Kick-off: wheeled two-armed robot for manipulation research

Universities and public research institutes are tendering for a mobile robot with two arms on a torso, to study work that uses the whole body. We plan on 100 a year. Tenders are judged on measured figures, and laboratories do their own repairs.

What it must do:
- Hold 3 kg in each hand without time limit, in working postures, and grip objects up to 80 mm wide.
- Reach 700 mm from shoulder to grip. It works on benches 700 to 1,100 mm high, up to 200 mm beyond the front edge of its base.
- Bow, lean sideways and turn its trunk. The elbow must be free to move while the hand stays still.
- See its work from above and from close to each hand.
- Drive in any direction without turning first, at 1.2 m/s, with every driven wheel pulling on floors up to 3 mm out of plane.
- Run for 3 hours at an average of 400 W, on a nominal 50 V supply that never exceeds 60 V.

Limits:
- Base no larger than 800 x 700 mm; whole robot no heavier than 155 kg.
- Indoor use, dry. A cup of water tipped over the base must not reach live electronics.
- After an emergency stop the arms stay where they are and the hands keep their grip. One failed contact must not defeat the stop.
- Hands mount on the ISO 9409-1-50-4-M6 face, as laboratories bring their own. One technician changes a hand in ten minutes with hand tools.

We have machining, sheet-metal work and an assembly hall. Outside suppliers offer casting, moulding, forging, welding, extrusion, gear cutting, springs, printing, coating and circuit boards.

## Design

**What 3 kg at arm's length does to everything below it**

I start at the hand, because each joint carries everything beyond it. I set the upper arm at 276 mm, the forearm at 256 mm and the grip 261 mm past the wrist centre. That makes 793 mm from shoulder to grip. The payload alone asks 3 x 9.81 x 0.793 = 23 N m of the shoulder. I estimate the moving arm at 11.5 kg with its centre 0.31 m out, which adds 35 N m. So the shoulder needs about 58 N m without end.

Six axes would place the hand but fix the elbow. I take seven: two at the shoulder, upper-arm twist, elbow, forearm twist, wrist pitch and tool twist.

Below the arms, a lifting column would cover the bench heights. Its hips would stay in one place, though, and a 45 degree bow carries the shoulders 389 x sin 45 = 275 mm forward. A leg with ankle, knee and hip pitch can set the hips back to balance that. I choose the leg, with two links of 350 mm, and add roll at ankle and hip and a turning waist. The price is that the leg's pitch joints hold weight all day.

Standing straight, the shoulders are 1,414 mm up. With the knee folded 90 degrees they drop 205 mm. A 700 mm bench is then 509 mm below them, and the grip reaches sqrt(793² - 509²) = 608 mm forward, or 263 mm past the base.

**One joint drive in five sizes**

Planetary gearheads are robust, but three arc minutes of backlash at the shoulder is 0.7 mm at the grip. Strain wave reducers avoid that, and their crossed roller output carries the next link. Behind each, down to the forearm twist, sits a frameless motor on a hollow shaft, a spring-applied brake, two magnetic encoder rings and a round drive board. Taking 70 % efficiency, and capping at the reducer's limits:

- Ankle and knee: 0.7 x 160 x 2.4 = 269 N m, peak 484.
- Hip and waist: 0.7 x 160 x 1.25 = 140 N m, peak 229.
- Shoulder: the motor gives 67 N m, and the reducer limits it to 64.
- Upper-arm twist and elbow: 0.7 x 120 x 0.42 = 35 N m.
- Forearm twist: 0.7 x 100 x 0.17 = 11.9 N m.

My estimates of the working loads are 200 N m at the ankle when leaning over a table, 130 at the hip in a 45 degree bow, and 31 at the upper-arm twist.

The same coaxial drive at tool twist would reach at least 57 mm behind its seat. A slim motor beside the wrist, with a 3:1 belt into the reducer, needs 23.5 mm. The wrist pitch already carries about 10.4 N m of its 11.5, and 33 mm more length would add 1 N m from the payload alone. So the tool motor goes beside its axis. At the wrist pitch the same arrangement ends 66 mm from the middle, where a coaxial drive would reach at least 95. Each pulley shaft runs in a bearing on either side of the wave generator, which keeps belt pull off it.

**Links that 100 robots a year can justify**

Most link pieces are needed 100 or 200 times a year. That is too few for casting dies, so I draw them for milling and turning from aluminium 6061-T6. The forks of leg and arms are split into a root and flat cheeks, which are machined from both faces. A one-piece fork would need deep inside bores. The joints this creates must carry the torque: at the knee root, seven M6 at 10 kN, with radii adding to 0.170 m and friction of 0.2, hold 340 N m. At the 484 N m peak two dowels 42.8 mm apart take the rest, 3.4 kN each. Rotor shafts are 42CrMo4, turned in two holdings. Chassis plates are laser-cut, then drilled and tapped. Chest shells, gripper covers and fingers are sintered in PA12, which needs no tool and allows posts and facets; the chest shells have 2.5 mm walls.

**A base that moves sideways on a poor floor**

Two driven wheels with castors can't move sideways, and four steered wheels need eight motors. Four mecanum wheels of 152 mm do it with four. They only work if all of them press on the floor, and a rigid chassis lifts one. Each rear wheel therefore hangs on an arm 70 mm from its pivot, which drops 3 degrees: 70 x sin 3° = 3.7 mm. On a flat floor the arm lies at a stop, so the tall robot stands rigid. The spring, compressed by 12 mm at 8.7 N/mm, gives 104 N there.

The battery lies low between the wheels. Its 98 cells of 5 Ah, 14 in series and 7 abreast, stack 10 x 5 x 2 in places of 22 x 22 x 71 mm. That is 220 x 110 x 142 mm, in a case of 250 x 125 x 180 that also holds the protection circuit. Two lifting slots open above the power board, so a sloped chute under each leads water past the board's edge to a drain.

**Hand, eyes and stop**

One bus servo turns a pinion of 5.4 mm pitch radius between two racks. At 1.3 N m each finger presses with 1.3 / 0.0054 / 2 = 120 N, and the fingers open to 100 mm. A six-axis force sensor sits on the ISO face. The gripper sits on a hub behind four radial screws and two plugs, one of them its camera's. A stereo camera tilts on the neck, and one looks past each gripper.

Either contact of the stop button opens one of two relays in series, both in the limb motors' supply and in the brakes'. Twenty brakes then drop in. The wheels ramp down before their own relay opens. The grippers' 12 V stays on.

**Wires through turning joints**

Power and data run from board to board through the hollow shafts, and at the wrist pitch through the bearing opposite the drive. At the waist, the shoulder pitch and the three twists of each arm the bundle is gripped on both sides and left loose between. The worst of these is the forearm, with 180 degrees over 145 mm, or 1,240 degrees a metre, so I specify fine-stranded wire. The wrist cameras' USB cables loop outside, held by straps.

**Order of building**

Each coaxial drive is built on the bench with its motor first, so that no press force passes through a bearing. Then come chassis, leg, chest and arms, with the wires threaded at each joint. The covers of leg and arms go on after wiring and zeroing, and the base skirts come off to reach fuses and battery.

**Check against the brief**

- 3 kg a hand: not yet shown in working postures. With the load's centre between the finger pads, I estimate 58 of 64 N m at the shoulder, 10.4 of 11.5 at the wrist and 130 of 140 at the hip, which leaves under a tenth. These loads, and the motors' heat under them, must be measured. It is not met over the full joint ranges. Stretched out level, the leg would ask an estimated 695 N m of the ankle. With both arms level and a 45 degree bow, the hip sees about 221 N m, for moments only. The controller keeps out of these poses.
- Holding that grip: to be tested. The servo may give only 0.8 N m without end, or 74 N a finger, which needs friction of 0.2.
- 80 mm objects: met, 100 mm.
- Reach: met, 793 mm against 700. Beyond the base, against 200 mm: met, 263 mm at the low bench and 383 at the high one, with the arm nearly straight.
- Trunk and elbow motion, and views: met. The hip has 90 degrees forward and 30 sideways, the waist 135 either way; a seventh axis frees the elbow, and cameras sit on the neck and both grippers.
- Any direction at 1.2 m/s: met. On the diagonal two wheels do all the driving, and 16:1 gearboxes would give only 1.5 / √2 = 1.06 m/s there. So the wheel gearboxes are 12:1, for a quarter less torque. Then 1,500 degrees a second on a 76 mm radius is 2 m/s forwards and sideways, and 2 / √2 = 1.41 m/s on the diagonal. But 2 m/s takes 2 / 1.2 = 1.7 s to brake, while the wheels' relay opens after 1.5 s. So the controller keeps the speed under 1.4 m/s in every direction, which takes 1.2 s. It keeps braking under 1.2 m/s², and the centre of mass within 130 mm of the middle; the robot tips at 245. Laboratories run their own programs, so a check independent of the motion computer must trip the stop if any of these three limits is passed. That safeguard is missed: the power board hears the wheels and the leg but not the arms, so where the check runs, and how it learns the arms' posture, has to be worked out. Whether such a stop can itself tip the robot, with the limbs caught in full motion, is to be tested.
- Uneven floor: met with the centre of mass close to the middle or straight ahead of it, 3.7 mm of travel against 3. Missed with it well behind or well to one side: the rear arms can then stay at their stops, and a front wheel can lift. Speeding up shifts the load the same way, so while driving the controller must limit both posture and acceleration to what keeps all four wheels down; those limits are to be worked out.
- Energy: met on paper, 50.4 x 35 = 1,764 Wh when new against 1,200, and 1,764 x 0.8 = 1,411 Wh with a fifth lost. A battery of 25 Ah would hold 1,260 Wh, and its cut-off and ageing can use up that 5 %. The running time is to be tested.
- Voltage: to be tested. The full battery gives 58 to 59 V, which leaves 1 to 2 V for braking peaks. If they need more, charging must end lower or a braking resistor be added.
- Base: met, 692 x 604 mm over screw heads against 800 x 700.
- Mass: not yet shown, 137 kg budgeted against 155. My link-by-link estimate is 143 kg, with 12.6 for the battery; the first robot will be weighed.
- Stop: met in the circuit, to be proved on each robot. The shoulder's brake holds 0.62 x 160 = 99 N m against 58. Missed if the 12 V itself fails: the grippers have no brake, so they can relax and drop their load. Each needs a spring-applied brake on its servo's motor shaft, where the gears let a small one hold; on the pinion it would lengthen the hand. Its room, and its weight against the 1.1 N m left at the wrist, are still to be checked. The ankle and knee brakes slip at 512 N m, slightly above their reducers' 484, and those of upper-arm twist and elbow at 74, above 70. They must give way to brakes of at most 3.0 and 0.58 N m.
- Water, and the ten-minute hand change: to be tested. Water can pool in the stop button's well, partly above the power board, so its plate needs a seal.
- Hand interface: met, four M6 on a 50 mm circle, a 31.5 mm centring bore and a 6 mm pin hole.
- Repairs by laboratories: to be tested. Drives are bonded inside, so which units are supplied as spares must be worked out.

The outside camera cables bend tightly at the ends of travel and are wear parts. The left one could catch between arm and belly, so I will watch it on the first robot; if it does, its loop and strap must change.

**Open points**

Six things called for above are still to be worked out, and the model that follows doesn't have them: the independent check of the driving limits, the limits of posture and acceleration that keep all four wheels down, the grippers' brakes, the weaker joint brakes, the well's seal and the choice of spare units. All of them must be settled before release.

design.py (build123d, millimetres) builds the pieces and their assembly, and ends with product, the parts list, where each made piece names the folder of its shop programs. Part 1 of 5:

FILE: design.py
"""Two 7-axis arms on a 6-axis leg, on a base with four mecanum wheels.

Each link has a frame at its joint. With the leg straight and the arms hanging, X points forward, Y left and Z up.
"""
import math
from collections import defaultdict
from dataclasses import dataclass, replace
from functools import cache

from build123d import *


# ---------------------------------------------------------------- skeleton
ANKLE_Z = 325
LEG_LINK = 350
HIP_TO_WAIST = 309
SHOULDER_Y, SHOULDER_Z, SHOULDER_TILT = 220, 80, 20
UPPER_ARM, FOREARM, ELBOW_OFFSET = 276, 256, 31
TOOL_FACE = 126
NECK_X, NECK_Z, NECK_WIRE_X = 22, 162, -24

LEG_POSE = (0, 15, -22, 22, 0, 0)  # ankle roll and pitch, knee, hip pitch and roll, waist
NECK_POSE = 40
ARM_POSE = {"right": (-13, -45, -20, -122, -73, 95, 124), "left": (-8, 54, 39, -129, 96, 101, -113)}
LEG_RANGE = ((-15, 15), (-30, 90), (-150, 90), (-45, 90), (-30, 30), (-135, 135))
ARM_RANGE = ((-180, 180), (0, 180), (-180, 180), (-150, 0), (-180, 180), (-90, 110), (-155, 155))  # left arm
SIDES = {"right": -1, "left": 1}

X, Y, Z = Vector(1, 0, 0), Vector(0, 1, 0), Vector(0, 0, 1)
HERE = Location()
FLIP = Rot(180, 0, 0)
SIDE = Plane.XZ.location  # sketch in x, z; depth toward the robot's right
FRONT = Plane.YZ.location  # sketch in y, z; depth forward
CUT, KEEP = Mode.SUBTRACT, Mode.INTERSECT


def facing(point, normal, x_dir=None):
    """A frame at point whose z is normal."""
    return Plane(origin=point, x_dir=x_dir, z_dir=normal).location


def circle_of(pcd, count, start=0, z=0):
    return [Rot(0, 0, start + 360 * k / count) * Pos(pcd / 2, 0, z) for k in range(count)]


def radial(d, count, z, start=0):
    return [Rot(0, 0, start + 360 * k / count) * facing((d / 2, 0, z), X) for k in range(count)]


def grid(xs, ys, zs, normal=Z):
    return [facing((x, y, z), normal) for x in xs for y in ys for z in zs]


def both(size, middle=0):
    return middle - size, middle + size


# ---------------------------------------------------------------- screws and fits
PITCH = {2: 0.4, 2.5: 0.45, 3: 0.5, 4: 0.7, 5: 0.8, 6: 1.0, 8: 1.25}
TAP_DRILL = {2: 1.6, 2.5: 2.05, 3: 2.5, 4: 3.3, 5: 4.2, 6: 5.0, 8: 6.8}
CLEARANCE = {2: 2.4, 2.5: 2.9, 2.9: 3.4, 3: 3.4, 4: 4.5, 5: 5.5, 6: 6.6, 8: 9}
CAP_HEAD = {2: 3.8, 2.5: 4.5, 3: 5.5, 4: 7, 5: 8.5, 6: 10, 8: 13}
COUNTERBORE = {2: 4.4, 2.5: 5.2, 2.9: 7, 3: 6.2, 4: 7.8, 5: 9.5, 6: 11, 8: 14.5}
HEX_KEY = {2: 1.5, 2.5: 2, 3: 2.5, 4: 3, 5: 4, 6: 5, 8: 6}
CAP, SUNK, BUTTON, TAPPING = "ISO4762", "ISO10642", "ISO7380", "TAPPING"
LEAD_IN, EDGE_BREAK = 0.4, 0.3
PRESS, SLIP, BOND = 0.01, 0.05, 0.05  # on the diameter: a pressed bearing's seat, a pilot, a seat for retaining compound
RING_PRESS, NOSE_PRESS, SOCKET_FIT = 0.03, 0.005, 0.07  # an encoder ring and a miniature bearing on their seats, a blind hole over its dowel
LEG_PIN, ARM_PIN, PIN_FIT = (8, 20), (5, 16), 0.02  # ISO 8734 dowels, and how far under or over their holes are reamed
CORD, CORD_Z = 1.5, -3
SPRING_ROOM, PRELOAD = 1, 0.5  # a wave spring as fitted, and how much higher it is when free
FLAT = 0.5  # depth of the flats that drive wave generators, brakes and pulleys


@dataclass(frozen=True)
class Screws:
    """One screwed joint, with thread lock in metal. Its seats lie on the tapped face, z toward the heads; grip is the length clamped."""
    m: float
    length: float
    grip: float
    seats: list
    head: str = CAP
    reach: float = 2  # how deep the head lies

    def at(self, *frames):
        return replace(self, seats=[frame * seat for frame in frames for seat in self.seats])

    @property
    def standard(self):
        return f"{self.head} {'' if self.head == TAPPING else 'M'}{self.m:g}x{self.length:g}"

    @property
    def name(self):
        kind = {CAP: "Cap", SUNK: "Countersunk", BUTTON: "Button", TAPPING: "Tapping"}[self.head]
        return f"{kind} screw {self.standard.split()[1]}"


# ---------------------------------------------------------------- joint drives
@dataclass(frozen=True)
class Motor:
    od: float
    stack: float
    length: float
    gap_d: float
    bore: float
    rim: float
    torque: float
    grams: tuple


@dataclass(frozen=True)
class Brake:
    od: float
    length: float
    torque: float
    grams: float


@dataclass(frozen=True)
class Drive:
    """A joint drive. z = 0 is the seat of the reducer's flange; the output looks up, the board down."""
    name: str
    size: int
    ratio: int
    average: float  # the reducer's limits, for the average torque and at start and stop
    limit: float
    grams: float
    od: float
    flange: float
    pcd: float
    m: float
    count: int
    body: float
    depth: float
    face: float
    out_d: float
    out_pcd: float
    out_m: float
    out_count: int
    motor: Motor
    can_d: float  # none where the link itself houses the motor
    bearing: str
    tube: tuple
    pilot: float
    brake: Brake
    post: float
    board: str

    shaft = property(lambda d: BEARINGS[d.bearing][0])
    front_z = property(lambda d: -d.depth - 1.5)
    cam_z = property(lambda d: d.front_z + BEARINGS[d.bearing][2])
    stator_z = property(lambda d: -d.depth - 2.5 - d.motor.length / 2)
    wall_z = property(lambda d: d.stator_z - d.motor.length / 2 - 0.5)
    rear_z = property(lambda d: d.wall_z - 1 - BEARINGS[d.bearing][2] - SPRING_ROOM)
    board_z = property(lambda d: d.rear_z - d.post)
    ring_z = property(lambda d: d.board_z + READ_GAP)
    tube_end = property(lambda d: d.ring_z + RING_LIP)
    hub_z = property(lambda d: d.board_z + ROTOR_RING_Z[2])  # between the brake's hub and the rotor's ring
    lead_r = property(lambda d: d.motor.od / 2 - d.motor.rim - 1.5)
    flange_screws = property(lambda d: Screws(d.m, {3: 12, 4: 16, 5: 20}[d.m], d.flange if d.can_d else 6.5,
                                              circle_of(d.pcd, d.count, 180 / d.count)))
    can_screws = property(lambda d: Screws(3, 5 * math.ceil((3 - d.depth - d.rear_z) / 5), -d.depth - d.rear_z,
                                           circle_of((d.can_d + d.motor.od) / 2, 3, 30, d.depth)).at(FLIP))
    brake_screws = property(lambda d: Screws(2.5, 12, 7, circle_of(d.brake.od - 7, 3, 60, -d.rear_z)).at(FLIP))
    post_studs = property(lambda d: Screws(2.5, POST_STUD, 0, circle_of(BOARDS[d.board][2], 3, 60, -d.rear_z)).at(FLIP))
    cap_screws = property(lambda d: replace(d.flange_screws, grip=d.flange - 2.5, seats=circle_of(d.pcd, 6, 30)))

    @property
    def stop_screws(self):
        """The two flange screws next to +y, longer by the foot of a stop block."""
        screws, first = self.flange_screws, self.count // 4 - 1
        return Screws(self.m, screws.length + self.m, screws.grip + self.m, screws.seats[first:first + 2])

    def torques(self, at_input):
        """Rated and peak torque at the joint: what the motor gives without end, and twice that, within the reducer's limits."""
        steady = EFFICIENCY * self.ratio * at_input
        return round(min(steady, self.average), 1), round(min(2 * steady, self.limit), 1)

    def output_screws(self, length, grip):
        """With z = 0 on the output face."""
        return Screws(self.out_m, length, grip, circle_of(self.out_pcd, self.out_count, 180 / self.out_count))


BEARINGS = {"679": (9, 14, 4.5), "6802": (15, 24, 5), "6803": (17, 26, 5), "6805": (25, 37, 7), "6806": (30, 42, 7), "6810": (50, 65, 7),
            "KA027": (69.85, 82.55, 6.35)}
THIN_SECTION = 30  # from this bore on
BOARDS = {"Leg drive board": (86, 16, 78, 34), "Arm drive board": (62, 10, 55, 29),  # across, cable hole, screw circle, output encoder's ring
          "Wrist drive board": (62, 10, 55, 29)}
DRIVE_PLUGS = {"Leg drive board": ((-13.2, -24), (13.2, -24), (-2, 32), (29, 0)),  # bus in, bus out, motor, brake
               "Arm drive board": ((-11.7, -18), (2.8, -22.5), (-2, 25), (20, 0)),
               "Wrist drive board": ((3.9, -21), (-12.8, -15.4), (-2, 23), (20, 0))}
BOARD_T, BOARD_NOTCH, POST_STUD = 1.6, (7, 14), 6
RING_T = 2.4
NONIUS_PAIRS, NONIUS_POLE = 32, {34: 1.5, 29: 1.28}  # an output ring's master track: pole pairs, and a pole's width by the ring's size
READ_GAP, RING_LIP, ROTOR_RING_Z = 1.4, 0.5, (2.5, 4.5, 7.5)  # from the board: the output's ring; the rotor ring's face, hub and back
EFFICIENCY = 0.7
# N m that the joints hold with 3 kg in each gripper, and their rating: ankle 200 of 269 leaning over a table, hip 130 of 140 in a bow of 45 degrees;
# with the arm level, shoulder 58 of 64, arm twist and elbow 31 and 28 of 35, wrist 10.4 of 11.5. Each brake holds 1.5 times its joint's load or more,
# and slips at about its reducer's limit or under it, so that a stop spares the gear: at hip and waist 1.4 x 160 = 224 of 229.
# The joints' ranges don't hold all at once. The controller keeps the centre of mass within 130 of the base's middle (it tips at 245),
# the base's speed under 1.4 m/s and its braking under 1.2 m/s2, lasting torques within the ratings and the limbs' draw under 20 A. So it never stretches the leg out level.
KNEE = Drive("Knee", size=32, ratio=160, average=281, limit=484, grams=3100, od=142, flange=11, pcd=130, m=5, count=12,
             body=115, depth=22, face=22, out_d=108, out_pcd=98, out_m=5, out_count=16,
             motor=Motor(100, 16, 27, 75, 62, 2.4, 2.4, (520, 185)), can_d=114, bearing="6805", tube=(18, 15), pilot=26,
             brake=Brake(70, 16, 3.2, 380), post=25, board="Leg drive board")
HIP = Drive("Hip", size=25, ratio=160, average=140, limit=229, grams=1440, od=110, flange=9, pcd=100, m=4, count=12,
            body=88, depth=19, face=18, out_d=82, out_pcd=72, out_m=5, out_count=8,
            motor=Motor(70, 18, 28, 51, 40, 2, 1.25, (272, 112)), can_d=86, bearing="6805", tube=(18, 15), pilot=26,
            brake=Brake(62, 16, 1.4, 280), post=25, board="Leg drive board")
SHOULDER = Drive("Shoulder", size=20, ratio=160, average=64, limit=120, grams=890, od=86, flange=7, pcd=78, m=3, count=12,
                 body=70, depth=15, face=13, out_d=62, out_pcd=52, out_m=4, out_count=8,
                 motor=Motor(56, 16, 24, 39, 30, 1.7, 0.6, (160, 66)), can_d=69, bearing="6803", tube=(11, 9), pilot=18,
                 brake=Brake(48, 12, 0.62, 110), post=20, board="Arm drive board")
ARM = Drive("Arm", size=17, ratio=120, average=51, limit=70, grams=630, od=80, flange=7, pcd=72, m=3, count=8,
            body=64, depth=14, face=13, out_d=56, out_pcd=46, out_m=4, out_count=6,
            motor=Motor(50, 14, 22, 35, 26, 1.6, 0.42, (113, 49)), can_d=63, bearing="6803", tube=(11, 9), pilot=18,
            brake=Brake(48, 12, 0.62, 110), post=20, board="Arm drive board")
WRIST = Drive("Wrist", size=14, ratio=100, average=14, limit=36, grams=350, od=64, flange=10, pcd=57, m=3, count=4,
              body=50, depth=12, face=12, out_d=44, out_pcd=24, out_m=3, out_count=6,
              motor=Motor(46, 10, 17, 31, 22, 1.5, 0.17, (75, 30)), can_d=None, bearing="6802", tube=(10, 8.5), pilot=16,
              brake=Brake(39, 10, 0.2, 60), post=18, board="Wrist drive board")

# ---------------------------------------------------------------- base
BASE_L, BASE_W, BASE_R = 690, 600, 45
DECK_Z, DECK_T = 205, 12.7
FLOOR_Z, FLOOR_T = 25, 4.76
WALL_T, SKIRT_T, HATCH_T = 9.53, 1.52, 1.52
BAY_Z = (FLOOR_Z + FLOOR_T, DECK_Z - DECK_T)
SKIRT_SEAM, SKIRT_Z = -156, (22, DECK_Z)
INNER_X, INNER_Y = BASE_L / 2 - SKIRT_T, BASE_W / 2 - SKIRT_T
BULKHEAD_X, RIB_Y, ANKLE_RIB_Y, RIB_TIE = 141, 218, 62, (194, 0, 115)
SILL_Z, SILL_CLIPS = 100, {"Wheel": 187, "Leg": 136}  # the wires are clipped in the bulkheads' side windows at these y
WHEEL_X, WHEEL_Y, WHEEL_D = 245, 265, 152
HATCH_X, HATCH_Y, HATCH = 293, 228, (66, 92)
WELL_X, WELL_Y, WELL, WELL_PLATE_T = 20, 258, (68, 46), 2.66  # the controls lie sunk in the deck
WELLS = {"Stop plate": Pos(WELL_X, WELL_Y, BAY_Z[1]), "Switch plate": Pos(WELL_X, -WELL_Y, BAY_Z[1])}
CONTROLS = {"Emergency stop button": ("Stop plate", 0, 22, 1.5),  # plate, x, thread and pitch
            "Power switch": ("Switch plate", -16, 22, 1),
            "Charging socket": ("Switch plate", 17, 16, 1)}
LIFT_SLOTS = [Pos(x, side * 228, BAY_Z[1]) for side in (1, -1) for x in (-98, 112)]
# Under the two slots above the power board, chutes lead what falls in past the board's edge to drains in the floor
CHUTES, CHUTE_W, CHUTE_Y, CHUTE_DEPTH, CHUTE_WALL, DRAIN_Y = LIFT_SLOTS[:2], 36, (-26, 58), (26, 48), 2, 44
CHUTE_SCREWS = Screws(4, 10, 4, grid([-CHUTE_W / 2 - 6], (-16, 40), [0], -Z))
BATTERY, BATTERY_Y = (250, 180, 125), -10
POWER_BOARD, POWER_BOARD_Y, POWER_BOARD_POST, BATTERY_LEAD = (220, 130), 190, 10, (-92, -44)
SKIRT_SCREW_Z = (62, 160)
# Each rear wheel hangs on an arm beside its rib. On a flat floor the arm lies at its stop and the base stands rigid;
# where the floor is out of plane, a spring presses the wheel down by up to 4 with 70 to 105 N, so that all four drive
SWING_PIVOT, SWING_GUIDES, DROOP = (175, WHEEL_D / 2), ((310, 58), (288, 142)), 3  # x and z on the rib; degrees
SWING_BOLT, SWING_THREAD, SWING_BUSH, THRUST_WASHER = (10, 12), (8, 9), (12, 8), (20, 1.5)  # across and long
SWING_FLOAT = 0.4  # end float under each shoulder screw; the arm is faced to the thickness that leaves it
SWING_T = SWING_BOLT[1] - 2 * THRUST_WASHER[1] - SWING_FLOAT
WHEEL_SPRING, SPRING_Z, SPRING_TONGUE = (2.2, 18, 7, 50), (124, 162), 8  # wire, outside, active coils, free length
SWING_Y = WALL_T + THRUST_WASHER[1]
RIBS = [Rot(0, 0, turn) * Pos(0, y, 0) for turn, ys in ((0, both(RIB_Y)), (180, both(RIB_Y - SWING_Y) + both(ANKLE_RIB_Y))) for y in ys]
BULKHEADS = [Pos(x, 0, 0) for x in both(BULKHEAD_X)]
HATCHES = [Pos(x, y, DECK_Z) for x in both(HATCH_X) for y in both(HATCH_Y)]
RIB_TOP = Screws(5, 25, DECK_T, grid((170, 245, 334), [0], [BAY_Z[1]]), SUNK)
RIB_FOOT = Screws(5, 16, FLOOR_T, grid((170, 320), [0], [BAY_Z[0]], -Z))
RIB_END = Screws(4, 10, SKIRT_T, grid([INNER_X], [0], SKIRT_SCREW_Z, X), BUTTON)
BULKHEAD_TOP = replace(RIB_TOP, seats=grid([0], (-258, -80, 80, 258), [BAY_Z[1]]))
BULKHEAD_FOOT = replace(RIB_FOOT, seats=grid([0], (-258, 0, 258), [BAY_Z[0]], -Z))
BULKHEAD_END = replace(RIB_END, seats=grid([0], [INNER_Y], SKIRT_SCREW_Z, Y)).at(HERE, Rot(0, 0, 180))
HATCH_SCREWS = Screws(4, 10, HATCH_T, grid(both(25), both(38), [0]), BUTTON)
GEARHEAD_SCREWS = Screws(5, 16, WALL_T, circle_of(70, 4, 45))
WHEEL_SCREWS = Screws(5, 16, 8, circle_of(28, 4))
WELL_SCREWS = Screws(4, 8, WELL_PLATE_T, grid(both(25), both(31), [0], -Z))
BATTERY_SCREWS = Screws(4, 8, 3.5, grid(both(100), both(BATTERY[1] / 2 + 9), [0]))
SPRING_SEAT_SCREWS = {side: Screws(5, 16, WALL_T, grid(both(18, WHEEL_X), [side * WALL_T / 2], [179], Y * side)) for side in (-1, 1)}
POWER_BOARD_POSTS = grid((0, *both(POWER_BOARD[0] / 2 - 5)), both(POWER_BOARD[1] / 2 - 5), [0])

# ---------------------------------------------------------------- leg
LEG_HALF, CHEEK_T, COVER_T, PLATE_T, WEB_T = 52, 10, 10, 10, 26
PLATE_POCKET, EAR_T = 3, 13
LAP = (88, 120)  # the side plates lie on the barrel's tongue between these heights
FORK_X = (-150, -100)
COLUMN_X, COLUMN_D, COLUMN_BORE, ANKLE_REAR = -240, 116, 80, -308
ANKLE_SEAM = facing((-252, 0, 0), (-1, 0, 1), Y)  # the cap closes the housing on a slant
FOOT_D, FOOT_T = 170, 16
FOOT_TOP = DECK_Z + FOOT_T - ANKLE_Z
WIRE_HOLE, GROMMET_T, GROMMET_PITCH, CLIPS = 12, 3, 4.5, {"Leg": 6.5, "Wheel": 4.8, "Arm": 3.9, "Hand": 3.5}
GROMMETS = {"Leg": (WIRE_HOLE, 5.8), "Leg board": (BOARDS[HIP.board][1], 5.8), "Waist": (HIP.pilot, 5.8),  # the hole, then each bundle
            "Arm": (WIRE_HOLE, 3.9), "Arm board": (BOARDS[WRIST.board][1], 3.9), "Sleeve": (WIRE_HOLE, 3.5, 2.5), "Tool": (WIRE_HOLE, 2.5)}
HIP_SEAT, HIP_LEFT, HIP_REAR, HIP_FRONT = 50, 56, -64, 58
YOKE_X, YOKE_Z, YOKE_HALF = (-122, 62), (85, 105), 60
YOKE_CHEEK_R, YOKE_CHEEK_T = 46, 12
HIP_CASE_D, HIP_CASE_BORE, HIP_CASE_END = 112, 104, -196
WAIST_SEAT = 215
WAIST_RECESS = (102, YOKE_Z[1] + 19, WAIST_SEAT - 20)  # across, from and to
ANKLE_STOP, WAIST_STOP = LEG_RANGE[0][1] + 3, LEG_RANGE[5][1] + 7  # the stops meet a few degrees past the range
TANG_ARC, TANG_W, TANG_H = 3, 11, 6


@dataclass(frozen=True)
class Fork:
    """Two cheeks about a drive, in x and z from its axis."""
    name: str
    drive: Drive
    half: float
    radius: float
    root: tuple
    screws: tuple
    pins: tuple
    wire: float  # from the axis to the wire hole, along the cover
    cover: tuple  # radius at the axis, then x, z and radius of the tail
    screw: tuple = (5, 16)  # thread and length at the root
    ears: tuple = ()  # on the web's ends, to widen the root: x from and to, and z of the top

    output_at = property(lambda f: f.cover_frame(-1) * Pos(0, 0, -CHEEK_T))
    wire_at = property(lambda f: f.output_at * Pos(f.wire, 0))

    def root_screws(self, side):
        return Screws(*self.screw, CHEEK_T - self.screw[0], [facing((x, side * self.half, z), Y * side) for x, z in self.screws])

    def root_pins(self, side):
        return [facing((x, side * (self.half - 10.5), z), Y * side) for x, z in self.pins]

    def cover_frame(self, side):
        return facing((0, side * (self.half + CHEEK_T), 0), Y * side, (self.cover[1], 0, self.cover[2]))

    @property
    def cover_screws(self):
        r, x, z, tail = self.cover
        return Screws(3, 10, 4, [Pos(6.5 - r, 0), *grid([math.hypot(x, z)], both(tail - 7.5), [0])])


@dataclass(frozen=True)
class Link:
    """Shin or thigh: a barrel, two side plates that widen over a ramp, a web and a fork."""
    name: str
    top: float
    span: tuple
    ramp: float
    middle: float
    throat: float
    fork: Fork

    web_x = property(lambda k: sum(k.span) / 2)

    def lap_screws(self, side):
        spots = [(self.middle + x, z) for x, z in ((-36, 98), (-12, 98), (12, 98), (36, 98), (-24, 111))]
        return Screws(5, 16, 5, [facing((x, side * (LEG_HALF - PLATE_T), z), Y * side) for x, z in spots])

    def lap_pins(self, side):
        return grid(both(38, self.middle), [side * (LEG_HALF - PLATE_T - 14.5)], [111], Y * side)

    def web_pins(self, side):
        return [Pos(self.web_x, side * 49, self.top - 9)]

    def blanking_screws(self, side):
        """They close the threads that take a leg cover."""
        rear, front = self.span
        spots = (rear - 1, self.ramp - 7), (front - 6, self.ramp - 7), (self.web_x, self.ramp - 22)
        return Screws(3, 5, 0, [facing((x, side * (LEG_HALF - 3.5), z), Y * side) for x, z in spots])

    def web_screws(self, side):
        return Screws(6, 30, WEB_T - 7, grid(both(12, self.web_x), [side * 54], [self.top]))


ANKLE_FORK = Fork("Ankle", KNEE, LEG_HALF + KNEE.face, 56, ((FORK_X[0], 56), (FORK_X[0], -56)),
                  tuple((x, z) for x in (-141, -110) for z in (-47, 47)), ((-125, -47), (-125, 47)), 122, (42, -104, 0, 42))
KNEE_FORK = Fork("Knee", KNEE, LEG_HALF + KNEE.face, 56, ((-6, -113.7), (60, -113.7)),
                 ((1.5, -106.5), (27, -106.5), (52.5, -106.5), (1, -93.5), (52.5, -93.5), (4, -81), (38, -73)), ((14, -101), (51, -79.5)),
                 80, (42, 20, -66, 27), screw=(6, 14), ears=((-6, 15, -73), (31, 60, -66.5)))
HIP_FORK = Fork("Hip", HIP, HIP_SEAT + HIP.face, 46, ((-14, -123.7), (74, -123.7)),
                tuple((x, z) for x in (6, 30, 54) for z in (-117, -105)), ((-6, -111), (66, -111)), 89, (42, 25, -74, 27))
SHIN = Link("Shin", 236, (-6, 60), 180, 10, None, KNEE_FORK)
THIGH = Link("Thigh", 226, (-14, 74), 172, 23, -34, HIP_FORK)
ANKLE_ROLL_AT = facing((FORK_X[0] - KNEE.face, 0, 0), X, Z)
HIP_ROLL_AT = facing((HIP_REAR - HIP.face, 0, 0), X, -Z)
HIP_PITCH_AT = facing((0, -HIP_SEAT, 0), -Y, X)
LEG_PITCH_AT = facing((0, -LEG_HALF, 0), -Y, -Z)
FOOT_SCREWS = Screws(8, 20, 8, circle_of(146, 8, 22.5))
COLUMN_SCREWS = Screws(8, 20, 7, circle_of(98, 8, 22.5), reach=DECK_Z - FLOOR_Z).at(FLIP)
ANKLE_CAP_SCREWS = Screws(4, 16, 8, grid(both(55), [-48], [0]), reach=30).at(ANKLE_SEAM)
ANKLE_BLOCK_SCREWS = Screws(5, 30, 21, [s for s in KNEE.output_screws(30, 21).seats if abs(s.position.X) > WIRE_HOLE])
JACKING_HOLES = Screws(4, 0, 0, circle_of(KNEE.out_pcd, 4))
YOKE_SCREWS = Screws(6, 25, 13, grid((-114, -92), both(28), [YOKE_Z[0]]))
YOKE_CHEEK_SCREWS = Screws(5, 16, 6, grid([YOKE_X[1]], (-48, -34, 34, 48), [95], X))
WAIST_SCREWS = Screws(5, 25, 14, circle_of(HIP.pcd, 6, 30, -YOKE_Z[1])).at(FLIP)
HIP_CAP_SCREWS = Screws(3, 8, 4, radial(HIP_CASE_BORE, 3, -5, 60), SUNK)

# ---------------------------------------------------------------- chest and neck
FRAME_X, FRAME_T = 44, 6.35
WAIST_PLATE_Z = (WAIST_SEAT + HIP.face - HIP_TO_WAIST, -62)
WAIST_PIN = Pos(0, -HIP.pcd / 2, WAIST_PLATE_Z[0] - 4.5)
TOP_PLATE_Z = (104, 114)
SEAT_DEPTH = (-43, -29)  # the square foot of a shoulder seat, behind the reducer's flange
WALL, SEAM = 2.5, 0.4
FACE_X, RING_X, PANEL_X, BACK_X = 96, 66, 54, -75
CHEST_FACE = ((75, -41), (103, -18), (95, 73), (79, 87))  # left half, y and z
CHEST_RING = ((84, -41), (137, 3), (128, 103), (103, 122))
CHEST_TOP = CHEST_RING[-1][1]
BELLY = {-178: ((64, 56), (48, 68), (-48, 68), (-64, 56)),  # z: left half, x and y
         -146: ((76, 60), (50, 97), (-52, 97), (-70, 66)),
         -2: ((91, 88), (60, 123), (-58, 123), (BACK_X, 100))}
BELLY_PANEL = ((40, -96), (60, -80), (74, 0))
BELLY_PANEL_Z = -43
STRIP, STRIP_W = ((64, -26), (80, -13)), 6
LIGHT_BOARD, LIGHT_AT = (164, 24), facing((84, 0, -16), X, Y)
CHEST_BOARD, CHEST_BOARD_AT = (90, 92), facing((FRAME_X, 0, 4), -X, Y)
CHEST_BOARD_POSTS = grid(both(CHEST_BOARD[0] / 2 - 5), both(CHEST_BOARD[1] / 2 - 5), [0])
CONTROLLER, CONTROLLER_AT = (60, 108, 26), facing((-FRAME_X - FRAME_T, 0, 54), -X, Z)
CONTROLLER_SCREWS = Screws(4, 8, 3, grid(both(12), both(CONTROLLER[1] / 2 + 9), [0]))
SEAT_PINS = {way: grid([way * (FRAME_X - 10)], both(34), [sum(SEAT_DEPTH) / 2], X * way) for way in (-1, 1)}
COMPUTER_X, COMPUTER_HALF, COMPUTER_Z = (-136, -FRAME_X - FRAME_T - 30), 104, (-10, 112)
AERIAL_X, AERIAL_Y, AERIAL_Z = -100, 128, (50, 150)
HUB_AT, ADAPTER_AT, HUB_H = Pos(-112, 50, COMPUTER_Z[1]), Pos(-112, -66, COMPUTER_Z[1]), 28
SERVO_W, SERVO_L, SERVO_H, SERVO_NOSE, HORN_D, HORN_T = 28.5, 46.5, 34, 11.5, 20, 3
SERVO_SEATS = grid((-31, 8), both(11), [SERVO_H / 2])
HORN_SEATS, HORN_PILOT = circle_of(16, 4, 45, SERVO_H / 2 + HORN_T), (6, 2)
PAN_AT = Pos(NECK_X, 0, TOP_PLATE_Z[0] - SERVO_H / 2)
TILT_AT = facing((0, 0, 0), Y, Z)
PAN_SCREWS = Screws(2.5, 8, 4, SERVO_SEATS).at(PAN_AT)
CRADLE_SCREWS = Screws(2, 20, 17.5, HORN_SEATS).at(Pos(-NECK_X, 0, -NECK_Z) * PAN_AT)
TILT_SCREWS = Screws(2.5, 6, 2.5, SERVO_SEATS[:2]).at(TILT_AT, TILT_AT * FLIP)
HEAD_SCREWS = Screws(2, 6, 3.5, HORN_SEATS).at(TILT_AT, TILT_AT * FLIP)
CAMERA_W, CAMERA_T, CAMERA_R, CAMERA_PLAY = 42, 23, 8, 0.2  # head and wrists have cameras of one size; the play is on each side
HEAD_HALF, HEAD_WEB_Z, HEAD_TOP, HEAD_LIP, HEAD_ROOT_R = 15, (20, 24), 51, 2, 5  # the camera's seat on the head bracket
HEAD_CAMERA_AT = facing((0, 0, HEAD_WEB_Z[1] + CAMERA_PLAY + CAMERA_W / 2), -X, Z)
PANEL_SCREWS = Screws(2.9, 16, FRAME_T, grid([FRAME_X + FRAME_T], both(68), (18, 90), -X), TAPPING)
BELLY_SCREWS = replace(PANEL_SCREWS, seats=grid([FRAME_X + FRAME_T], (-70, -25, 25, 70), [-52], -X))
SHELL_SCREWS = Screws(2.9, 16, 6, grid([0], both(74), [-153], X), TAPPING, reach=60)  # they draw the lower shells together
LIGHT_SCREWS = Screws(2.9, 8, BOARD_T, grid((-60, 0, 60), [7], [BOARD_T], -Z), TAPPING)
BACK_SCREWS = Screws(4, 10, 4, grid([-FRAME_X - FRAME_T], both(70), (-52, -22), -X))
HOOD_SCREWS = Screws(4, 16, CHEST_TOP - TOP_PLATE_Z[1], grid([NECK_X], both(36), [TOP_PLATE_Z[1]]), BUTTON)
COMPUTER_POSTS = grid([-FRAME_X - FRAME_T], both(68), (18, 90), -X)
HUB_SCREWS = Screws(3, 20, 15, grid([0], both(24), [0]))

# ---------------------------------------------------------------- arm
BRIDGE = (58, 70)  # faces of the shoulder fork's bridge, from the shoulder centre
SHOULDER_D, SHOULDER_X, SHOULDER_CHEEK_R, SHOULDER_CHEEK_T, LID_T = 92, (-66, 60), 43, 12, 1.52
SHOULDER_END_D, SHOULDER_STEPS, SHOULDER_CUFF = 90, (-54, 49), (83.2, 9)  # the cuff above the upper arm: across and high
ARM_D, ARM_SEAM, ARM_END, ARM_FLAT, ARM_FACET = 84, -97, -222, 36, 38
ARM_RECESS = (71, ARM_END + 25, ARM_SEAM - 16)  # across, from and to
ELBOW_D, ELBOW_HALF, ELBOW_PLATE_T, ELBOW_CAP_D = 88, 42, 8, 78
ELBOW_ROOF, ELBOW_CONE, ELBOW_END = -20, -56, -78
FOREARM_D, FOREARM_Z = 68, (101, FOREARM + ELBOW_END - 0.5)
ARM_HUB, FOREARM_HUB = (74, 12), (56, 10)  # across and high
# A wire bridge stands on two standoffs and grips the bundle on a joint's axis, well outside the drive
BRIDGE_POSTS = {"shoulder pitch": 40, "arm twist": 25, "hub": 20}
WIRE_BRIDGE_SCREWS = Screws(2.5, 8, 3.04, circle_of(BOARDS[ARM.board][2], 3, 60)[1:])
HUB_BRIDGE_AT = Pos(0, 0, ARM_HUB[1]) * Rot(0, 0, 127.5)
WRIST_HALF, WRIST_R, WRIST_ROOT, WRIST_BARREL_D = 38, 32, 71, 62
BELT_CHEEK_T, WIRE_CHEEK_T, BELT_COVER_T = 12, 18, 16
PITCH_BELT, TOOL_BELT = 86, 47.3  # centre distances
BELTS = {PITCH_BELT: 254, TOOL_BELT: 178}  # GT2
PULLEY_TEETH, PULLEY_W, BELT_W, BELT_Z, MOTOR_FACE = (60, 20), 9, 6, -19, -8
SLIM_D, SLIM_SHAFT, SET_SCREW = 26, 4, (3, 3)  # the set screws end below the roots of the teeth
SLIM_MOTORS = {"Pitch motor": (68, 0.055, 180), "Tool motor": (58, 0.04, 155)}  # length, N m and grams
TAKE_UP = 0.9  # the pitch motor slides so far on its screws to tension its belt
LID_END, PLATE_GAP, PLATE_SLIDE, BELT_ROOM_D = 26.4, 0.8, 1.5, 66  # the tool motor's plate slides on the wrist body
BELT_ROOM_FLOOR, BELT_WAY = -71.5, (29, 12)  # radii about both pulleys: 1.9 of wall stays beside the plate's threads
FOREARM_DRIVE_AT = Pos(0, 0, FOREARM_Z[1]) * Rot(0, 0, -90)  # its plugs lie beside the pitch motor
WRIST_NECK, LID_Z, WRIST_BODY_D, WRIST_BODY_END, TOOL_SEAT = -33, (-58.5, -50), 84, -112, -84
TOOL_MOTOR_Z, SLEEVE_D, SLEEVE_BORE, SLEEVE_HOLE_Z, SLEEVE_TOP = -54.5, 30, 27, 16, 31
SLEEVE_SEAM = (29.2, 77.4, 78)  # across, from and to
# A pulley's shaft runs in two bearings 19.5 apart, one on either side of the wave generator: 40 N of belt pull put 56 and 16 N on them
# and none on the cam. The second lies in the pilot bush, which also centres the next link on the output
NOSE_BEARING, NOSE_Z, NOSE_SHOULDER, PULLEY_SHAFT_BORE = "679", 6.3, 10.2, 7.2
BUSH_Z, BUSH_FLOOR = (WRIST.face - 6, 23), 19.5
NOSE_SPRING_Z = NOSE_Z + BEARINGS[NOSE_BEARING][2]
TOOL_TUBE, TOOL_TUBE_END, USB_D = (6.35, 4.95), BELT_Z - 9, 4
STRAPS = {"Upper arm": (ARM_D, -140), "Forearm": (FOREARM_D, 135)}  # across, and z
CAP_HEIGHTS = {"Shoulder cap": 6, "Elbow outer cap": 8, "Elbow inner cap": 17}
SHOULDER_ROLL_AT = facing((SHOULDER_X[1] - SHOULDER.face, 0, 0), X, Z)
BRIDGE_SCREWS = {way: Screws(4, 16, 7, grid([x], [sum(BRIDGE) / 2], (-36, -26, 26, 36), X * way))
                 for way, x in zip((-1, 1), SHOULDER_X)}
BRIDGE_PINS = grid([SHOULDER_X[1] - 8], [sum(BRIDGE) / 2], both(15), X)
SHOULDER_LID_SCREWS = Screws(3, 6, LID_T, [Pos(-36, 0), Pos(40, 35), Pos(40, -35)], BUTTON)
ROUND_CAP_SEATS = circle_of(70.5, 3, 0)
TWIST_SCREWS = Screws(4, 12, (ARM_D - ARM_HUB[0]) / 2, radial(ARM_HUB[0], 8, ARM_SEAM + ARM.face + 6, 22.5), SUNK)
FOREARM_HUB_SCREWS = Screws(3, 12, 6, radial(FOREARM_HUB[0], 6, FOREARM_Z[1] + WRIST.face + 5 - FOREARM, 0), SUNK)
FOREARM_END_SCREWS = Screws(3, 6, 2.5, radial(63, 6, FOREARM_Z[0] + 5, 0), SUNK)
ELBOW_PLATE_SCREWS = {side: Screws(4, 16, 9, grid((-12, 12), [side * ARM_FLAT], (-216, -205), Y * side)) for side in (-1, 1)}
ELBOW_PINS = {side: grid([0], [side * (ARM_FLAT - 8)], (-216, -204), Y * side) for side in (-1, 1)}
WRIST_PITCH_AT = facing((0, -WRIST_HALF, 0), Y, Z)
PITCH_MOTOR_AT = WRIST_PITCH_AT * Pos(PITCH_BELT, 0, MOTOR_FACE) * FLIP
TOOL_TWIST_AT = Pos(0, 0, TOOL_SEAT) * FLIP
TOOL_MOTOR_AT = Pos(TOOL_BELT, 0, TOOL_MOTOR_Z) * FLIP
SLIM_SCREWS = Screws(2.5, 6, 2, circle_of(19, 2, 90))
WRIST_CHEEK_SCREWS = {side: Screws(4, 16, 7, grid(both(20), [side * WRIST_HALF], (77, 88), Y * side)) for side in (-1, 1)}
BELT_COVER_SCREWS = Screws(3, 10, 4, grid(both(25), [-WRIST_HALF - BELT_CHEEK_T], [45], -Y))
WRIST_CAP_SCREWS = Screws(3, 8, 3, circle_of(55, 3, 60), SUNK)
NECK_SCREWS = Screws(4, 25, 19, grid(both(13), both(15), [WRIST_NECK], -Z))
WRIST_LID_SCREWS = Screws(3, 30, 25, [Rot(0, 0, a) * Pos(37, 0, -LID_Z[0]) for a in both(60) + both(135)], reach=30).at(FLIP)
MOTOR_PLATE_SCREWS = Screws(3, 12, 5, grid([33], both(22), [LID_Z[0]]))
PORT_SCREW = Screws(6, 6, 0, grid([WRIST_BODY_D / 2 - 1.5], [0], [-94], X), BUTTON)  # closes the seat of a guiding button

# ---------------------------------------------------------------- gripper
SENSOR_D, SENSOR_END = 66, -146
PALM_D, PALM_END = 74, -166
PALM_HUB, PALM_BORE = (66, 8.5), 42  # across and high. The hub stays on the sensor; four radial screws free the whole gripper
RAIL_PLATE_Z, RAIL_PLATE = (-202, -196), (81, 61)
COVER_ROWS = {PALM_END: (75, 62), -196: (86, 66), -211.5: (98, 66)}  # z: length and width
RAIL_Y, RAIL_X, RAIL_H, CARRIAGE_X, CARRIAGE_L = 20.5, (-49, 49), 10, 21.3, 39.9
RAIL_W, RAIL_T, RAIL_HOLES, FENCE = 9, 6.5, (-36, -16, 4, 24, 44), 1.2  # rails, racks and servo lie against fences so high
RACK_TOP = RAIL_PLATE_Z[0] - RAIL_H
RACK_T, RACK_TEETH, MODULE, PINION_TEETH, BACKLASH = 6, (-3, 30), 0.6, 18, 0.08  # 1.3 N m of the servo press each finger with 120 N
RACK_X = tuple(n * math.pi * MODULE for n in RACK_TEETH)
PINION_W, PINION_NECK = RACK_T - 1, 9
STROKE, FINGER_TIP, FINGER_FOOT, GRIP_POSE = 50, -290, 15, 60
FINGER_RELIEF = 1  # a finger's top passes so far under the pinion and the other finger's rack
PAD = (1, 16, 55)
GRIP_Z = FINGER_TIP + 1 + PAD[2] / 2
GRIP_SERVO_AT = Pos(0, 0, RAIL_PLATE_Z[1] + SERVO_H / 2) * FLIP
CAMERA_AT = Pos(-96, 0, -149) * Rot(0, -25, 0)
SENSOR_SCREWS = Screws(6, 20, 10, circle_of(50, 4, 45, TOOL_FACE)).at(FLIP)  # ISO 9409-1-50-4-M6
PALM_SCREWS = Screws(4, 12, 4.3, circle_of(55, 4, 0, -SENSOR_END)).at(FLIP)
GRIPPER_SCREWS = Screws(3, 10, (PALM_D - PALM_HUB[0]) / 2, radial(PALM_HUB[0], 4, SENSOR_END - 5, 45), SUNK)

PALM_POSTS = [turn * at for turn in (HERE, Rot(0, 0, 180)) for at in grid((-24, 16), [21], [PALM_END], -Z)]
RAIL_PLATE_SCREWS = Screws(3, 10, 6, PALM_POSTS, SUNK).at(Pos(0, 0, RAIL_PLATE_Z[1] - PALM_END))
GRIP_SERVO_SCREWS = Screws(2.5, 6, 3, SERVO_SEATS).at(GRIP_SERVO_AT)
PINION_SCREWS = Screws(2, 6, 3.5, HORN_SEATS, reach=16).at(GRIP_SERVO_AT)
RAIL_SCREWS = Screws(3, 8, 3, grid(RAIL_HOLES[:-1], [RAIL_Y], [RAIL_PLATE_Z[0]], -Z))
RAIL_STOP = Screws(3, 6, 0, grid(RAIL_HOLES[-1:], [RAIL_Y], [RAIL_PLATE_Z[0] - RAIL_T], -Z))  # the open finger's carriage meets its head
FINGER_SCREWS = Screws(3, 20, 17.2, grid(both(8, CARRIAGE_X), both(7.5, RAIL_Y), [RACK_TOP], -Z))  # long carriage of a size 9 rail
BRACKET_SCREWS = Screws(3, 12, 7, grid([-35], both(8), [-158], -X), reach=70)
CAMERA_SCREWS = Screws(3, 10, 6.5, grid([0], both(10), [0]))


# ================================================================ features
def rod(d, z0, z1, *at, mode=Mode.ADD):
    with Locations(*[frame * Pos(0, 0, (z0 + z1) / 2) for frame in at or [HERE]]):
        Cylinder(d / 2, abs(z1 - z0), mode=mode)


def bore(d, z0, z1, *at):
    rod(d, z0, z1, *at, mode=CUT)


def block(xs, ys, zs, mode=Mode.ADD):
    with Locations(tuple(sum(span) / 2 for span in (xs, ys, zs))):
        Box(*(abs(b - a) for a, b in (xs, ys, zs)), mode=mode)


def slab(face, z0, z1, at=HERE, mode=Mode.ADD):
    extrude(at * Pos(0, 0, min(z0, z1)) * face, abs(z1 - z0), dir=Plane(at).z_dir, mode=mode)


def outline(points, radius=0):
    face = Face(Wire.make_polygon(points))
    return face.fillet_2d(radius, face.vertices()) if radius else face


def oblong(xs, ys, radius=0):
    return outline([(xs[0], ys[0]), (xs[1], ys[0]), (xs[1], ys[1]), (xs[0], ys[1])], radius)


def mirrored(half):
    """The corners of an outline from those with a positive first coordinate."""
    return [*half, *((-u, v) for u, v in reversed(half))]


def inset(face, by):
    return Face(face.outer_wire().offset_2d(-by, kind=Kind.INTERSECTION))


def wrap(*circles):
    """The face inside a band drawn counterclockwise round circles (x, y, r) and corners (x, y)."""
    circles = [(Vector(c[0], c[1]), c[2] if len(c) > 2 else 0) for c in circles]
    pairs = list(zip(circles, circles[1:] + circles[:1]))
    normals = [math.atan2((q - p).Y, (q - p).X) - math.acos((r - s) / (q - p).length) for (p, r), (q, s) in pairs]
    edges = []
    for k, ((p, r), (q, s)) in enumerate(pairs):
        start, sweep = normals[k - 1], (normals[k] - normals[k - 1]) % math.tau
        ways = [Vector(math.cos(start + sweep * f), math.sin(start + sweep * f)) for f in (0, 0.5, 1)]
        if r:
            edges.append(Edge.make_three_point_arc(*(p + way * r for way in ways)))
        edges.append(Edge.make_line(p + ways[2] * r, q + ways[2] * s))
    return Face(Wire(edges))


def turned(*corners, at=HERE, mode=Mode.ADD):
    """Revolves a profile of (diameter, z) corners; a third number chamfers that corner."""
    spots, points = [Vector(c[0] / 2, 0, c[1]) for c in corners], []
    for k, (corner, p) in enumerate(zip(corners, spots)):
        neighbours = spots[k - 1], spots[(k + 1) % len(spots)]
        points += [p + (q - p).normalized() * corner[2] for q in neighbours] if len(corner) > 2 else [p]
    revolve(at * outline(points), Axis(at.position, Plane(at).z_dir), mode=mode)


def ring(od, bore_d, z0, z1, at=HERE, mode=Mode.ADD):
    turned((bore_d, z0), (od, z0), (od, z1), (bore_d, z1), at=at, mode=mode)


def seat(d, depth, at=HERE):
    """A fitting bore with its lead-in, sunk from z = 0."""
    turned((0, 0), (d + 2 * LEAD_IN, 0), (d, -LEAD_IN), (d, -depth), (0, -depth), at=at, mode=CUT)


def spigot(d, shoulder, length, at):
    """A bonded bearing's seat on a low shoulder that touches the inner ring only."""
    turned((0, 0), (d + 3, 0), (d + 3, shoulder), (d - BOND, shoulder), (d - BOND, shoulder + length, LEAD_IN), (0, shoulder + length), at=at)


def clearance(screws, sunk=0):
    """The holes in the clamped piece; sunk is the depth of a counterbore."""
    d = CLEARANCE[screws.m]
    bore(d, -0.3, screws.grip, *screws.seats)
    if screws.head == SUNK:
        head = 2.24 * screws.m + 1
        with Locations(*[s * Pos(0, 0, screws.grip + 0.5 - (head - d) / 4) for s in screws.seats]):
            Cone(d / 2, head / 2, (head - d) / 2, mode=CUT)
    elif sunk:
        bore(COUNTERBORE[screws.m], screws.grip, screws.grip + sunk, *screws.seats)


def thread_depth(screws):
    return math.ceil(screws.length - screws.grip + 1.5 * PITCH[screws.m])


def tapped(screws, through=0):
    """Threads at their major diameter: through a wall of that thickness, or blind with the core drilled on."""
    depth = through or thread_depth(screws)
    bore(screws.m, -depth, 0.1, *screws.seats)
    if not through:
        bore(TAP_DRILL[screws.m], -depth - 2 * PITCH[screws.m], -depth, *screws.seats)


def pin_holes(pin, feet):
    """Blind and reamed, for pressed dowels."""
    d = pin[0] - PIN_FIT
    for at in feet:
        turned((0, -1 - 0.3 * d), (d, -1), (d, pin[1]), (0, pin[1]), at=at, mode=CUT)


def pin_eyes(pin, feet):
    """Reamed through, in the piece that comes off the dowels."""
    bore(pin[0] + PIN_FIT, 0, pin[1] + 8, *feet)


def pin_sockets(pin, feet):
    """Blind and reamed, in the piece that comes off the dowels."""
    d, end = pin[0] + SOCKET_FIT, pin[1] + 1
    for at in feet:
        turned((0, 0), (d, 0), (d, end), (0, end + 0.3 * d), at=at, mode=CUT)


def flat(d, z0, z1):
    """The driving flat on a shaft."""
    block((d / 2 - FLAT, d), both(d), (z0, z1), CUT)


def flat_in_bore(d, z0, z1):
    block((d / 2 - FLAT + BOND / 2, d / 2), both(math.sqrt(d * FLAT)), (z0, z1))


def rim(builder, axis, end=-1):
    """The outer edges of the last face along an axis."""
    return builder.faces().filter_by(axis).sort_by(axis)[end].outer_wire().edges()


def break_edges(builder):
    """Chamfers a plate's outline and cut-outs on both faces."""
    levels = builder.edges().group_by(Axis.Z)
    chamfer(levels[0] + levels[-1], EDGE_BREAK)


def blend(builder, radius):
    """Rounds the crease where two barrels meet."""
    fillet([e for e in builder.edges() if e.geom_type not in (GeomType.LINE, GeomType.CIRCLE)], radius)


# ================================================================ standard parts
def make_screw(head, m, length):
    with BuildPart() as screw:
        tip = [(0, -length), (m, -length, 0.12 * m)]
        top = {CAP: m, SUNK: 0, BUTTON: 0.55 * m, TAPPING: 0.7 * m}[head]
        if head == CAP:
            turned(*tip, (m, 0), (CAP_HEAD[m], 0), (CAP_HEAD[m], top, 0.1 * m), (0, top))
        elif head == SUNK:
            turned(*tip, (m, -0.62 * m), (2.24 * m, 0), (0, 0))
        else:
            turned(*tip, (m, 0), (1.9 * m, 0), (1.9 * m, 0.3 * top), (0.9 * m, top), (0, top))
        with BuildSketch(Plane.XY.offset(top)):
            RegularPolygon((HEX_KEY[m] if head == CAP else 0.62 * m) / 2, 6, major_radius=False)
        extrude(amount=-0.45 * m, mode=CUT)
    return screw.part


def make_standoff(m, length):
    with BuildPart() as post:
        with BuildSketch():
            RegularPolygon({2.5: 4.5, 3: 5.5, 4: 7}[m] / 2, 6, major_radius=False, rotation=30)
        extrude(amount=length)
        rod(m, -POST_STUD, 0)
        bore(m, length - 7, length)
    return post.part


def make_bearing_ring(size, outer):
    d, od, width = BEARINGS[size]
    split = d + 0.4 * (od - d)
    with BuildPart() as race:
        ring(*((od, split + 0.2) if outer else (split, d)), 0, width)
        if d >= THIN_SECTION or size == NOSE_BEARING:
            ring(split + min(3, (od - d) / 4) + 0.2 * outer, split - 1, *both(1.5 + 0.05 * outer, width / 2), mode=CUT if outer else Mode.ADD)
    return race.part


def make_dowel(d, length):
    with BuildPart() as pin:
        turned((0, 0), (d, 0, 0.5), (d, length, 0.5), (0, length))
    return pin.part


def make_set_screw(m, length):
    with BuildPart() as screw:
        turned((0, -length), (m, -length, 0.12 * m), (m, 0), (0, 0))
        with BuildSketch():
            RegularPolygon(m / 4, 6, major_radius=False)
        extrude(amount=-m / 2, mode=CUT)
    return screw.part


def make_shoulder_screw():
    (d, length), (m, thread) = SWING_BOLT, SWING_THREAD
    with BuildPart() as screw:
        turned((0, -thread), (m, -thread, 0.12 * m), (m, 0), (d - 0.03, 0), (d - 0.03, length), (16, length), (16, length + 7, 0.6), (0, length + 7))
        with BuildSketch(Plane.XY.offset(length + 7)):
            RegularPolygon(2.5, 6, major_radius=False)
        extrude(amount=-4, mode=CUT)
    return screw.part


def make_sleeve(od, bore_d, length):
    with BuildPart() as sleeve:
        ring(od, bore_d, 0, length)
    return sleeve.part


def make_o_ring(bore_d):
    with BuildPart() as seal:
        Torus((bore_d + CORD) / 2, CORD / 2)
    return seal.part


def make_wave_spring(size):
    """Its waves are higher than their room, and lie on the outer ring of a bearing."""
    d, od, _ = BEARINGS[size]
    step, thick = ((od - 2) / 6, 0.15) if size == NOSE_BEARING else ((od - 2) / 8, 0.25)
    middle, rise = (SPRING_ROOM - thick) / 2, (SPRING_ROOM + PRELOAD - thick) / 2
    wave = [(k * step, middle + rise * math.cos(k * math.pi / 2)) for k in range(-5, 6)]
    with BuildPart() as spring:
        with BuildSketch(Plane.XZ):
            with BuildLine():
                for lift in (0, thick):
                    for k in range(0, 10, 2):
                        ThreePointArc(*((x, z + lift) for x, z in wave[k:k + 3]))
                for x, z in wave[::10]:
                    Line((x, z), (x, z + thick))
            make_face()
        extrude(amount=od, both=True)
        ring(od - 0.3, od - min(4, (od - d) / 2), -1, SPRING_ROOM + 1, mode=KEEP)
    return spring.part


def make_wire_clip(bundle):
    """The wires run along x, and its foot lies below them."""
    r = bundle / 2
    with BuildPart() as clip:
        slab(wrap((0, 0, r + 0.6), (-r - 2, -r - 1), (r + 2, -r - 1)), *both(3), FRONT)
        bore(bundle, *both(3), FRONT)
    return clip.part


def make_grommet(hole, *bundles):
    """A split rubber bush, larger than its wire hole, which squeezes it onto the bundles."""
    with BuildPart() as bush:
        rod(hole + 1, *both(GROMMET_T / 2))
        for bundle, y in zip(bundles, grommet_ways(bundles)):
            bore(bundle, *both(GROMMET_T / 2), Pos(0, y))
    return bush.part


def grommet_ways(bundles):
    return both(GROMMET_PITCH / 2) if len(bundles) > 1 else [0]


def make_wire_bridge():
    with BuildPart() as plate:
        rod(WIRE_HOLE + 7, 0, WIRE_BRIDGE_SCREWS.grip)
        for at in WIRE_BRIDGE_SCREWS.seats:
            slab(wrap((0, 0, 3.5), (at.position.X, at.position.Y, 3.5)), 0, WIRE_BRIDGE_SCREWS.grip)
        bore(WIRE_HOLE, 0, WIRE_BRIDGE_SCREWS.grip)
        clearance(WIRE_BRIDGE_SCREWS)
    return plate.part


# ================================================================ joint drive
def make_reducer_housing(d):
    with BuildPart() as case:
        pilot, race, cup = d.motor.od, BEARINGS[d.bearing][1] + BOND, 0.6 * d.body + 1
        turned((race, d.front_z), (pilot, d.front_z, LEAD_IN), (pilot, -d.depth), (d.body - SLIP, -d.depth, LEAD_IN), (d.body - SLIP, 0),
               (d.od, 0), (d.od, d.flange, 0.5), (d.body, d.flange), (d.body, d.face - 1), (d.out_d + 0.6, d.face - 1),
               (d.out_d + 0.6, 2), (cup, 2), (cup, d.cam_z + 1), (race - 2.5, d.cam_z + 1), (race - 2.5, d.cam_z), (race, d.cam_z))
        bore(d.out_d + 3.6, d.face - 3.5, d.face)  # for the lip seal
        ring(d.body, d.body - 1.6 * CORD, *both(1, CORD_Z), mode=CUT)
        clearance(d.flange_screws, d.flange - d.flange_screws.grip)
        if d.can_d:
            tapped(d.can_screws, thread_depth(d.can_screws))
    return case.part


def make_reducer_output(d):
    with BuildPart() as disc:
        turned((d.tube[0] + 1, 2.3), (d.out_d, 2.3), (d.out_d, d.face, 0.5), (d.pilot, d.face), (d.pilot, d.face - 6),
               (d.tube[0] + 1, d.face - 6))
        tapped(d.output_screws(0, 0).at(Pos(0, 0, d.face)), 2.5 * d.out_m)
    return disc.part


def make_wave_generator(d):
    with BuildPart() as cam:
        ring(0.6 * d.body + 0.6, d.shaft - 1, d.cam_z + 1.5, 2)
        ring(d.shaft + 2, d.shaft - 1, d.cam_z, 2)
        flat_in_bore(d.shaft - 1, d.cam_z + 1.5, 2)
    return cam.part


def make_reducer_seal(d):
    top = d.face - 1
    with BuildPart() as seal:
        turned((d.out_d + 3.6, top), (d.out_d + 1, top), (d.out_d - 0.5, top - 2), (d.out_d + 1, top - 2.2), (d.out_d + 2.2, top - 0.8),
               (d.out_d + 2.2, top - 2.5), (d.out_d + 3.6, top - 2.5))
    return seal.part


def shaft_nose(d):
    """The seats of wave generator and front bearing."""
    cam, race = d.shaft - 1 - BOND, d.shaft + PRESS
    return (d.tube[0] + 1, 0), (cam, 0, LEAD_IN), (cam, d.cam_z), (race, d.cam_z - 0.9), (race, d.front_z)


def make_stator(d):
    m = d.motor
    with BuildPart() as stator:
        ring(m.od - 2 * m.rim, m.gap_d + 2.6, *both(m.length / 2))
        with Locations(*[Pos(0, 0, z) for z in both(m.length / 2)]):
            with PolarLocations((m.od + m.gap_d) / 4, 18, 10):
                Box(m.od / 4, 0.8, 4, mode=CUT)  # between the coils
        ring(m.od, m.gap_d, *both(m.stack / 2))
    return stator.part


def make_rotor(d):
    m = d.motor
    with BuildPart() as rotor:
        ring(m.gap_d - 1.2, m.bore, *both(m.stack / 2 + 2))
    return rotor.part


def make_rotor_shaft(d):
    """Behind the rear bearing it steps down to the brake's hub, and again to the encoder ring, which shuts that hub in."""
    front, back = d.stator_z + d.motor.stack / 2 + 2, d.stator_z - d.motor.stack / 2 - 2
    hollow, land, hub, end = d.tube[0] + 1, d.motor.bore - BOND, d.shaft - 1 - BOND, d.board_z + ROTOR_RING_Z[1]
    with BuildPart() as shaft:
        turned(*shaft_nose(d), (d.shaft + 2.5, d.front_z), (d.shaft + 2.5, front + 2), (d.motor.bore + 4, front + 2),
               (d.motor.bore + 4, front), (land, front), (land, back, 0.2), (d.shaft + 2.5, back), (d.shaft + 2.5, d.wall_z - 1),
               (d.shaft + PRESS, d.wall_z - 1), (d.shaft + PRESS, d.rear_z), (hub, d.rear_z - 0.5), (hub, d.hub_z),
               (d.shaft - 2 + RING_PRESS, d.hub_z), (d.shaft - 2 + RING_PRESS, end, 0.2), (hollow, end))
        for span in shaft_flats(d):
            flat(d.shaft - 1, *span)
    return shaft.part


def shaft_flats(d):
    return (d.cam_z + 1, 0), (d.hub_z, d.rear_z - 1)


def make_cable_tube(d):
    """Turns with the output, shields the wires from the rotor, and centres the next link on its collar."""
    (od, hollow), end = d.tube, d.tube_end
    with BuildPart() as tube:
        turned((hollow, end), (od + RING_PRESS, end, 0.2), (od + RING_PRESS, d.face - 6), (d.pilot - SLIP, d.face - 6, LEAD_IN),
               (d.pilot - SLIP, d.face + 2, LEAD_IN), (hollow, d.face + 2, 2))
    return tube.part


def motor_room(d):
    """Stator seat, bearing wall, lead hole, and the threads for brake and board."""
    m, shoulder, bearing_od = d.motor, d.stator_z - d.motor.stack / 2, BEARINGS[d.bearing][1]
    seat(m.od + BOND, -d.depth - shoulder, Pos(0, 0, -d.depth))
    bore(m.od - 2 * m.rim + 1.4, d.wall_z, shoulder)
    bore(bearing_od - 2.5, d.rear_z, d.wall_z)
    seat(bearing_od, d.wall_z - 0.8 - d.rear_z, Pos(0, 0, d.rear_z) * FLIP)
    bore(9, d.rear_z, d.wall_z + 2, Pos(d.lead_r + 1, 0))
    tapped(d.post_studs, (d.wall_z - d.rear_z) * (BOARDS[d.board][2] < m.od - 6))
    tapped(d.brake_screws, d.wall_z - d.rear_z)


def make_motor_housing(d):
    with BuildPart() as can:
        turned((0, -d.depth), (d.can_d, -d.depth, LEAD_IN), (d.can_d, d.rear_z, LEAD_IN), (0, d.rear_z))
        motor_room(d)
        clearance(d.can_screws)
    return can.part


def make_brake_body(d):
    b = d.brake
    with BuildPart() as magnet:
        ring(b.od, d.shaft + 6.6, 0, b.length)
        bore(b.od - 13, 1.8, 4.7)
        clearance(d.brake_screws.at((Pos(0, 0, d.rear_z) * FLIP).inverse()), b.length)
        block((d.lead_r - 3, b.od), both(6), (0, b.length), CUT)  # way for the motor's leads
    return magnet.part


def make_brake_disc(d):  # the friction disc floats on the hub's spline; both are drawn as one
    end = d.rear_z - d.hub_z - 0.05
    with BuildPart() as disc:
        ring(d.shaft + 6, d.shaft - 1, 0.5, end)
        ring(d.brake.od - 14, d.shaft - 1, 2, 4.5)
        flat_in_bore(d.shaft - 1, 1.5, end)
    return disc.part


def make_rotor_encoder_ring(d):
    """It has the motor's 20 poles, so its field has died away at the other ring's reader."""
    (face, hub, back), inner = ROTOR_RING_Z, BOARDS[d.board][3] + 5
    with BuildPart() as cup:
        turned((inner, face), (inner + 6, face), (inner + 6, back), (d.shaft - 2, back), (d.shaft - 2, hub), (inner, hub))
    return cup.part


def make_output_encoder_ring(d):
    """Its lip lies on the cable tube's end."""
    with BuildPart() as disc:
        ring(BOARDS[d.board][3], d.tube[1], 0, RING_T)
        bore(d.tube[0], RING_LIP, RING_T)
    return disc.part


def make_power_board():
    with BuildPart() as board:
        add(make_square_board(POWER_BOARD, POWER_BOARD_POSTS))
        bore(4.4, 0, BOARD_T, *grid(both(7, BATTERY_LEAD[0]), BATTERY_LEAD[1:], [0]))  # plated, for the battery's lead
    return board.part


def make_drive_board(name):
    across, hole, pcd, _ = BOARDS[name]
    with BuildPart() as board:
        ring(across, hole, 0, BOARD_T)
        slab(oblong((across / 2 - BOARD_NOTCH[0], across), both(BOARD_NOTCH[1] / 2), 2), 0, BOARD_T, mode=CUT)
        bore(2.7, 0, BOARD_T, *circle_of(pcd, 3, 60))
    return board.part


def make_square_board(size, holes, d=2.7):
    with BuildPart() as board:
        slab(oblong(both(size[0] / 2), both(size[1] / 2), 3), 0, BOARD_T)
        bore(d, 0, BOARD_T, *[Pos(h.position.X, h.position.Y) for h in holes])
    return board.part


# ================================================================ base
def base_plan(within):
    return oblong(both(BASE_L / 2 - within), both(BASE_W / 2 - within), BASE_R - within)
